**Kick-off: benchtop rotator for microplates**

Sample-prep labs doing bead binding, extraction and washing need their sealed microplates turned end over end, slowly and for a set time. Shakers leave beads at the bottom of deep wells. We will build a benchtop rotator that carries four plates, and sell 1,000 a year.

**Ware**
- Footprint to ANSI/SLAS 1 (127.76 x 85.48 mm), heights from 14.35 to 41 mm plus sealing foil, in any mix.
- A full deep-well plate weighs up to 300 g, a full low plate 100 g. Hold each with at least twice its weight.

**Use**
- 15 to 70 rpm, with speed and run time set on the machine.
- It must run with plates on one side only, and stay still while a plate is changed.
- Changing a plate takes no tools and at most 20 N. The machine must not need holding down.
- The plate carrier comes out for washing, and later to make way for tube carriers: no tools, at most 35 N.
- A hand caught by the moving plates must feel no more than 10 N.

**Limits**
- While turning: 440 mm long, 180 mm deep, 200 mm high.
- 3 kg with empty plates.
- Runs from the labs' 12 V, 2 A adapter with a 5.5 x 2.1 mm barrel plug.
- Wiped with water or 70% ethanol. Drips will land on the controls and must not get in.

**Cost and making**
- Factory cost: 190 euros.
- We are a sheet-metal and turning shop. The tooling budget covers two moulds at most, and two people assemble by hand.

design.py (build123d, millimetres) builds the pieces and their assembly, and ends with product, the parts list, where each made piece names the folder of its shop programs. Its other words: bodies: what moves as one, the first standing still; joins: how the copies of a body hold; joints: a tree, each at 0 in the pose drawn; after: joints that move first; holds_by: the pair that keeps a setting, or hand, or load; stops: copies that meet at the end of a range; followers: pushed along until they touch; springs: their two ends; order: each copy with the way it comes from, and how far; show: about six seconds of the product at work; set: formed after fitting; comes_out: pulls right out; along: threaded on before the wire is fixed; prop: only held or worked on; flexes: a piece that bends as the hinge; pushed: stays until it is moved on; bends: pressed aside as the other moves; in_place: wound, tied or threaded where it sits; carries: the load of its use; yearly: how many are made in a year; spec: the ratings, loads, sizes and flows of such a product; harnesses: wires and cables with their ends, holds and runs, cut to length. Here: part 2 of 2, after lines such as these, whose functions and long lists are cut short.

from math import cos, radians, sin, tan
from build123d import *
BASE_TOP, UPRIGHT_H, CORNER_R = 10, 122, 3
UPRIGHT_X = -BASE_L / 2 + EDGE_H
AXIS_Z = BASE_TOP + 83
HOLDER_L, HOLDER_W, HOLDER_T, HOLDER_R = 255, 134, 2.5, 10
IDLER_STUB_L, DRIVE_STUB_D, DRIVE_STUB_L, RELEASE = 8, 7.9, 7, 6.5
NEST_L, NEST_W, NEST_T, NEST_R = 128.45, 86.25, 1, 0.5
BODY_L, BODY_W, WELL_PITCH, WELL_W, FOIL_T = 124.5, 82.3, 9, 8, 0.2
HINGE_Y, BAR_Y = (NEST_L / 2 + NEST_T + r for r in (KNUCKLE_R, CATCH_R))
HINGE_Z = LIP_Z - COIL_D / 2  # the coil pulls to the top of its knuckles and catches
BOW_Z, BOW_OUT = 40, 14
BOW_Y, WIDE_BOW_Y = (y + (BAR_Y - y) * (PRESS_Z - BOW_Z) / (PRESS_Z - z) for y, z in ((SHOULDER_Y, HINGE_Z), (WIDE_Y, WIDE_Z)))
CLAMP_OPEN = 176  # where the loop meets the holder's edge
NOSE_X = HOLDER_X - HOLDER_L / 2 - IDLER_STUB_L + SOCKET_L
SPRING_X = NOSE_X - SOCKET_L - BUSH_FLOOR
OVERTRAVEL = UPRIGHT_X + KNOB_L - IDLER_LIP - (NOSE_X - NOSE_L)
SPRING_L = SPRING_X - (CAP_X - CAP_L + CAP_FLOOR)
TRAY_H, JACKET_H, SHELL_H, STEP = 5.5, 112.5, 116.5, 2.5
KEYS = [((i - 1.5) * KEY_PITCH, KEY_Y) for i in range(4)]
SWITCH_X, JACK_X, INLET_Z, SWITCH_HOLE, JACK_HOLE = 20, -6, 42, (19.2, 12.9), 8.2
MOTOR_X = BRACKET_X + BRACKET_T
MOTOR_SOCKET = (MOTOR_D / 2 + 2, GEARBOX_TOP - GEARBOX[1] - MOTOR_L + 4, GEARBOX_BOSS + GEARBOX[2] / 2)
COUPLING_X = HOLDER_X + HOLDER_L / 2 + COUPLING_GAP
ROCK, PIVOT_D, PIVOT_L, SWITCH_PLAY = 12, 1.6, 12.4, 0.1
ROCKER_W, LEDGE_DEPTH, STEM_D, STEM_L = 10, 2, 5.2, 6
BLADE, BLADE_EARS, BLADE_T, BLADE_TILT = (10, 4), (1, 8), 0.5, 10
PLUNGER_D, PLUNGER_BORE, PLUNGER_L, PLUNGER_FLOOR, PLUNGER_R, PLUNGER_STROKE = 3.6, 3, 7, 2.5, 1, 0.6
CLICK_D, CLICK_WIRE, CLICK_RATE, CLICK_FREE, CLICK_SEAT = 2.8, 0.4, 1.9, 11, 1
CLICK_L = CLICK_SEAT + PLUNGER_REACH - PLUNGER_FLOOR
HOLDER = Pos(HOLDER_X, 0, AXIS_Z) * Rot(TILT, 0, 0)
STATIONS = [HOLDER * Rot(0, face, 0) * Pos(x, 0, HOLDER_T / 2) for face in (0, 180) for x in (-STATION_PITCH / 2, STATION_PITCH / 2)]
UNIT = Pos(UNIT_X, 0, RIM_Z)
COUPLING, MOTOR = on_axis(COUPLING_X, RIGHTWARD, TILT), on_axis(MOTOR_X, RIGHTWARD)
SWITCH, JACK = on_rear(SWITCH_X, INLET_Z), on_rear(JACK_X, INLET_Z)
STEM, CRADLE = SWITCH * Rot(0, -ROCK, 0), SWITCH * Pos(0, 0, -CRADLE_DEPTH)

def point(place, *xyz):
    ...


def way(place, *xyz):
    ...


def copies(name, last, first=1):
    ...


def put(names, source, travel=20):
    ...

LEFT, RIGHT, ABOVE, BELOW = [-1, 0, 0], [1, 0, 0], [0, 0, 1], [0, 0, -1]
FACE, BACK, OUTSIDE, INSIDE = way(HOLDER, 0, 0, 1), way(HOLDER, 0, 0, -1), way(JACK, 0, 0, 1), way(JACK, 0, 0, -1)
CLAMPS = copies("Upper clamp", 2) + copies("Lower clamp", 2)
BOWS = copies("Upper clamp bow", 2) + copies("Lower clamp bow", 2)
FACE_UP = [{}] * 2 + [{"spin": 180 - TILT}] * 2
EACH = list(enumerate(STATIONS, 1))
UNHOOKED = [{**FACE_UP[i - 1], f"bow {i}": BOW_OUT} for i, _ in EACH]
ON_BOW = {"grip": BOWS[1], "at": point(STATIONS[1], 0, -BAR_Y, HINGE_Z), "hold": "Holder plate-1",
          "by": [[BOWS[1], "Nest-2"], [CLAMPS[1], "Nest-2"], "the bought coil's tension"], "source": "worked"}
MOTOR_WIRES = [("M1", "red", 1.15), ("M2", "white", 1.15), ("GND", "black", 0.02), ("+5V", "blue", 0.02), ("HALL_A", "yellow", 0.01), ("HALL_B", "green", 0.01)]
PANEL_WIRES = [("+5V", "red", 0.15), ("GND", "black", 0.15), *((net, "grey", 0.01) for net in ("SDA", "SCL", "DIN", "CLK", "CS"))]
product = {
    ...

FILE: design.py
    "joins": [
        *[[name, "Base-1", "weld"] for name in copies("Corner filler", 2)],  # TIG, ground flush
        *[[name, "Base-1", "weld"] for name in copies("Foot bar", 2)],  # TIG, along both long sides
        *[[name, "Motor bracket-1", "press"] for name in copies("Standoff", 4)],
        ["Idler cap-1", "Idler body-1", "glue"],  # thread lock
        ["Drive pin-1", "Coupling-1", "press"],
        ["Lens-1", "Shell-1", "glue"],
        ["Power switch-1", "Shell-1", "snap"],
        *[[name, "Panel board-1", "glue"] for name in copies("Key pad", 4)],
        *[[f"Sealing foil-{i}", f"Microplate-{i}", "weld"] for i, _ in EACH],  # heat-sealed by the user
    ],
    "joints": [
        {"name": "spin", "type": "hinge", "on": "frame", "moves": "spindle", "at": [MOTOR_X, 0, AXIS_Z], "axis": RIGHT, "holds_by": ["Gearmotor-1", "Motor shaft-1"]},
        # At the end of this stroke the driven end swings up 4 degrees, and the holder comes right out
        {"name": "release", "type": "slide", "on": "spindle", "moves": "holder", "at": [COUPLING_X, 0, AXIS_Z], "axis": LEFT, "range": [0, RELEASE]},
        # Its lip stops the bush when the holder is out; the holder's own stop ends the other way
        {"name": "idler", "type": "slide", "on": "frame", "moves": "bush", "at": [NOSE_X, 0, AXIS_Z], "axis": LEFT, "range": [-OVERTRAVEL, RELEASE + 0.5]},
        {"name": "power", "type": "hinge", "on": "frame", "moves": "rocker", "at": point(SWITCH, 0, 0, 0), "axis": way(SWITCH, 0, 1, 0), "range": [0, 2 * ROCK], "holds_by": ["Rocker plunger-1", "Contact blade-1"]},
        {"name": "plunger", "type": "slide", "on": "rocker", "moves": "plunger", "at": point(STEM, 0, 0, -STEM_L), "axis": way(STEM, 0, 0, 1), "range": [0, PLUNGER_STROKE]},
        {"name": "contact", "type": "hinge", "on": "frame", "moves": "blade", "at": point(CRADLE, 0, 0, 0), "axis": way(CRADLE, 0, -1, 0), "range": [0, 2 * BLADE_TILT]},
        *[{"name": f"clamp {i}", "type": "hinge", "on": "holder", "moves": f"clamp {i}", "at": point(at, 0, HINGE_Y, HINGE_Z), "axis": way(at, -1, 0, 0),
           "range": [0, CLAMP_OPEN], "after": UNHOOKED[i - 1], "holds_by": [BOWS[i - 1], f"Nest-{i}"]} for i, at in EACH],
        *[{"name": f"bow {i}", "type": "hinge", "on": f"clamp {i}", "moves": f"bow {i}", "at": point(at, 0, -BOW_Y if i <= 2 else -WIDE_BOW_Y, BOW_Z), "axis": way(at, -1, 0, 0),
           "range": [0, BOW_OUT], "after": FACE_UP[i - 1], "flexes": BOWS[i - 1], "holds_by": [BOWS[i - 1], f"Nest-{i}"]} for i, at in EACH],
        # A plate lies loose in its nest while its clamp is open; the shut clamp holds it
        *[{"name": f"plate {i}", "type": "slide", "on": "holder", "moves": f"plate {i}", "at": point(at, 0, 0, NEST_T), "axis": way(at, 0, 0, 1),
           "range": [0, 25], "comes_out": True, "holds_by": "hand", "after": {**UNHOOKED[i - 1], f"clamp {i}": CLAMP_OPEN}} for i, at in EACH],
    ],
    "stops": [
        {"joint": "release", "at": 0, "between": ["Drive stub-1", "Drive pin-1"]},
        {"joint": "release", "at": RELEASE, "between": ["Holder plate-1", "Idler body-1"]},
        *[{"joint": f"clamp {i}", "at": CLAMP_OPEN, "between": [CLAMPS[i - 1], "Holder plate-1"]} for i, _ in EACH],
        *[{"joint": "power", "at": at, "between": ["Rocker-1", "Power switch-1"]} for at in (0, 2 * ROCK)],
        *[{"joint": "contact", "at": at, "between": ["Contact blade-1", "Power switch-1"]} for at in (0, 2 * BLADE_TILT)],
    ],
    "followers": [
        {"joint": "idler", "between": ["Idler bush-1", "Idler stub-1"], "toward": -1},
        {"joint": "contact", "between": ["Contact blade-1", "Rocker-1"], "pushed": True},
        {"joint": "plunger", "between": ["Rocker plunger-1", "Contact blade-1"], "toward": -1},
    ],
    "springs": [
        {"copy": "Idler spring-1", "from": ["frame", [SPRING_X - SPRING_L, 0, AXIS_Z]], "to": ["bush", [SPRING_X, 0, AXIS_Z]]},
        {"copy": "Rocker spring-1", "from": ["rocker", point(STEM, 0, 0, CLICK_SEAT)], "to": ["plunger", point(STEM, 0, 0, CLICK_SEAT - CLICK_L)]},
    ],
    "bends": [[BOWS[i - 1], f"Nest-{i}"] for i, _ in EACH],
    "order": [
        {"put": ["Base-1"]},
        put("Corner filler-1", [0, -1, 0]), put("Corner filler-2", [0, 1, 0]),
        put(copies("Foot bar", 2), ABOVE),
        put(copies("Foot", 6), BELOW), put(copies("Foot screw, thread lock", 6), BELOW),
        put("Idler body-1", RIGHT), put("Idler bush-1", LEFT, 30), put("Idler spring-1", LEFT), put("Idler cap-1", LEFT),
        {"group": "holder", "steps": [
            {"put": ["Holder plate-1"]},
            put(copies("Nest", 2), FACE), put(copies("Nest", 4, 3), BACK), put(copies("Rivet", 8), FACE),
            put(["Idler stub-1", "Drive stub-1"], BACK), put(copies("Stub screw, thread lock", 6), FACE),
            # A coil is threaded through its knuckles, and its eyes are linked and closed; the user loads the plates last
            *[step for i, at in EACH for step in (
                put(f"Microplate-{i}", way(at, 0, 0, 1), 30), put(f"Sealing foil-{i}", way(at, 0, 0, 1)), {"put": [CLAMPS[i - 1], BOWS[i - 1]], "in_place": "threaded"})],
        ]},
        put("@holder", RIGHT),
        {"group": "unit", "steps": [
            {"put": ["Shell-1"]},
            put("Lens-1", ABOVE),
            {"group": "panel", "steps": [{"put": ["Panel board-1"]}, put(copies("Key pad", 4), ABOVE)]},
            put("@panel", BELOW, 130), put(copies("Tapping screw", 4), BELOW, 130),
            put("Jack-1", OUTSIDE), {"put": ["Jack nut-1"], "path": [way(JACK, 0, 0, -15), [0, 0, -70]]},
            put(["Power switch-1", "Rocker-1", "Rocker spring-1", "Rocker plunger-1", "Contact blade-1"], OUTSIDE, 25),
            {"group": "drive", "steps": [
                {"put": ["Motor bracket-1"]}, put(copies("Standoff", 4), RIGHT),
                put(["Gearmotor-1", "Motor shaft-1"], RIGHT, 45), put(copies("Motor screw, thread lock", 4), LEFT),
            ]},
            {"put": ["@drive"], "path": [[12, 0, 0], [0, 0, -120]]}, put(copies("Side washer", 4), LEFT), put(copies("Side screw", 4), LEFT),
            {"group": "tray", "steps": [{"put": ["Tray-1"]}, put("Main board-1", ABOVE), put(copies("Tapping screw", 8, 5), ABOVE)]},
            put("@tray", BELOW, 45), put(copies("Tapping screw", 10, 9), OUTSIDE),
            {"group": "coupling", "steps": [{"put": ["Coupling-1"]}, put("Drive pin-1", FACE)]},
            put("@coupling", LEFT, 25),
        ]},
        {"put": ["@unit"], "path": [[DRIVE_STUB_L, 0, 0], [0, 0, 130]]},
        put(copies("Bracket screw, thread lock", 4), BELOW), put(copies("Tapping screw", 13, 11), BELOW),
        put("Set screw, thread lock-1", BACK),  # the coupling is first slid along the shaft until the holder has its release stroke
    ],
    "show": [
        {"move": {"bow 2": BOW_OUT}, "seconds": 0.3}, {"move": {"clamp 2": 100}, "seconds": 0.7}, {"move": {"plate 2": 25}, "seconds": 0.4},
        {"move": {"plate 2": 0}, "seconds": 0.4}, {"move": {"clamp 2": 0}, "seconds": 0.7}, {"move": {"bow 2": 0}, "seconds": 0.3},
        {"move": {"spin": 720}, "seconds": 3.6, "steady": True},
    ],
    "harnesses": [
        # A 12 V adapter, which is no piece of the product, plugs into the jack
        {"name": "Power", "after": "Power switch-1",
         "ends": {"jack": {"on": "Jack-1", "by": "solder", "at": point(JACK, 0, 0, -13), "out": INSIDE, "row": RIGHT, "pitch": 4},
                  "switch": {"on": "Power switch-1", "by": "spade 4.8", "at": point(SWITCH, 0, 0, -17), "out": INSIDE, "row": RIGHT, "pitch": 7},
                  "board": {"board": "Main board-1", "ref": "J1"}},
         "holds": {"fork": {"at": point(UNIT, 2, 2, INLET_Z), "along": [0, -1, 0]}},
         "runs": [["jack", 30, "fork"], ["switch", 25, "fork"], ["fork", 70, "board"]],
         "wires": [["DC", "jack.1", "switch.1", "AWG22 red", 1.35], ["VIN", "switch.2", "board.1", "AWG22 red", 1.35], ["GND", "jack.2", "board.2", "AWG22 black", 1.35]]},
        {"name": "Motor", "after": "Side screw-4",
         "ends": {"motor": {"on": "Gearmotor-1", "by": "JST PH 6", "at": point(MOTOR * Pos(MOTOR_SOCKET), 3, 0, 0), "out": [0, 1, 0], "row": RIGHT},
                  "board": {"board": "Main board-1", "ref": "J2"}},
         "runs": [["motor", 90, "board"]],
         "wires": [[net, f"motor.{pin}", f"board.{pin}", f"AWG26 {colour}", amps] for pin, (net, colour, amps) in enumerate(MOTOR_WIRES, 1)]},
        {"name": "Panel", "after": "Tapping screw-4",
         "ends": {"panel": {"board": "Panel board-1", "ref": "J1"}, "board": {"board": "Main board-1", "ref": "J3"}},
         "runs": [["panel", 135, "board"]],
         "wires": [[net, f"panel.{pin}", f"board.{pin}", f"AWG26 {colour}", amps] for pin, (net, colour, amps) in enumerate(PANEL_WIRES, 1)]},
    ],
    "carries": [{"on": copies("Nest", 4), "newtons": 12}],
    "spec": {
        "size": [398, 160, 166], "grams": 2440, "volts": 12, "watts": 16, "rpm": 70, "range_c": [5, 40],
        "mates": [["Nest-1", "SBS nest"], ["Microplate-1", "SBS plate"], ["Microplate-1", "wells 96"]],
        "wetted": ["Microplate-1", "Sealing foil-1"], "meets": ["water", "ethanol"],
        "work": [{"drive": "spin", "by": "motor", "out": "spin", "travel": 360, "newtons": 150, "rated": 570}],
        "acts": [
            {"act": "plug in the supply", "mate": "barrel plug 5.5 x 2.1", "from": 0, "to": 9, "at": point(JACK, 0, 0, 2), "hold": "Shell-1",
             "by": ["the jack's contact spring"], "curve": [[0, 0], [3, 2], [5, 9], [9, 6]], "source": "worked"},
            {"act": "switch on", "joint": "power", "from": 0, "to": 2 * ROCK, "grip": "Rocker-1", "at": point(SWITCH, 6, 0, 5), "hold": "Shell-1",
             "by": ["Rocker spring-1", ["Rocker plunger-1", "Contact blade-1"]], "curve": [[0, 4.5], [9.5, 3.2], [10, 0.4], [23.5, -1.4], [2 * ROCK, 3]], "source": "worked"},
            # The bow's two legs pull with 3.6 N each: against the lips' slopes and friction, and half as much again while the coil drags over the plate's edge
            {"act": "spring clamp open", "joint": "bow 2", "from": 0, "to": BOW_OUT, **ON_BOW, "curve": [[0, 3], [2, 8], [6, 2.5], [10, -2], [12, 0.5], [BOW_OUT, 0.5]]},
            {"act": "lay the loop back", "joint": "clamp 2", "from": 0, "to": 110, **ON_BOW, "curve": [[0, -7], [13, -5], [30, -2], [40, 0], [110, 0]]},
            {"act": "plate in nest", "joint": "plate 2", "from": 25, "to": 0, "grip": "Microplate-2", "at": point(STATIONS[1], BODY_W / 2, 0, 30), "hold": "Holder plate-1",
             "by": [["Microplate-2", "Nest-2"]], "curve": [[25, -0.8], [8, -0.7], [0, -0.7]], "source": "worked"},
            {"act": "stretch the loop over the plate", "joint": "clamp 2", "from": 110, "to": 0, **ON_BOW, "curve": [[110, 0], [40, 0], [30, 2], [13, 5], [4, 8], [0, 11]]},
            {"act": "spring clamp shut", "joint": "bow 2", "from": BOW_OUT, "to": 0, **ON_BOW, "curve": [[BOW_OUT, 0], [12, 0], [11.5, 11], [6, 2], [2, -1], [0, 0]]},
            {"act": "touch a key to set or start, or hold it to inch the other face up", "mate": "fingertip", "from": 0, "to": 0.1, "at": point(UNIT, *KEYS[3], SHELL_H), "hold": "Base-1",
             "by": ["the lens, which does not move"], "curve": [[0, 0], [0.1, 1]], "source": "worked"},
            {"act": "push the holder off the drive", "joint": "release", "from": 0, "to": RELEASE, "grip": "Holder plate-1", "at": point(HOLDER, 0, -HOLDER_W / 2, 0), "hold": "Base-1",
             "by": ["Idler spring-1"], "curve": [[0, 16], [0.2, 13], [RELEASE, 27]], "source": "worked"},
            {"act": "lift", "mate": "bench", "from": 0, "to": 50, "grip": "Base-1", "at": [UPRIGHT_X, 0, BASE_TOP + UPRIGHT_H - 10], "hold": "Shell-1",
             "by": ["weight"], "curve": [[0, 0], [1, 24], [50, 24]], "source": "worked"},
        ],
    },
}
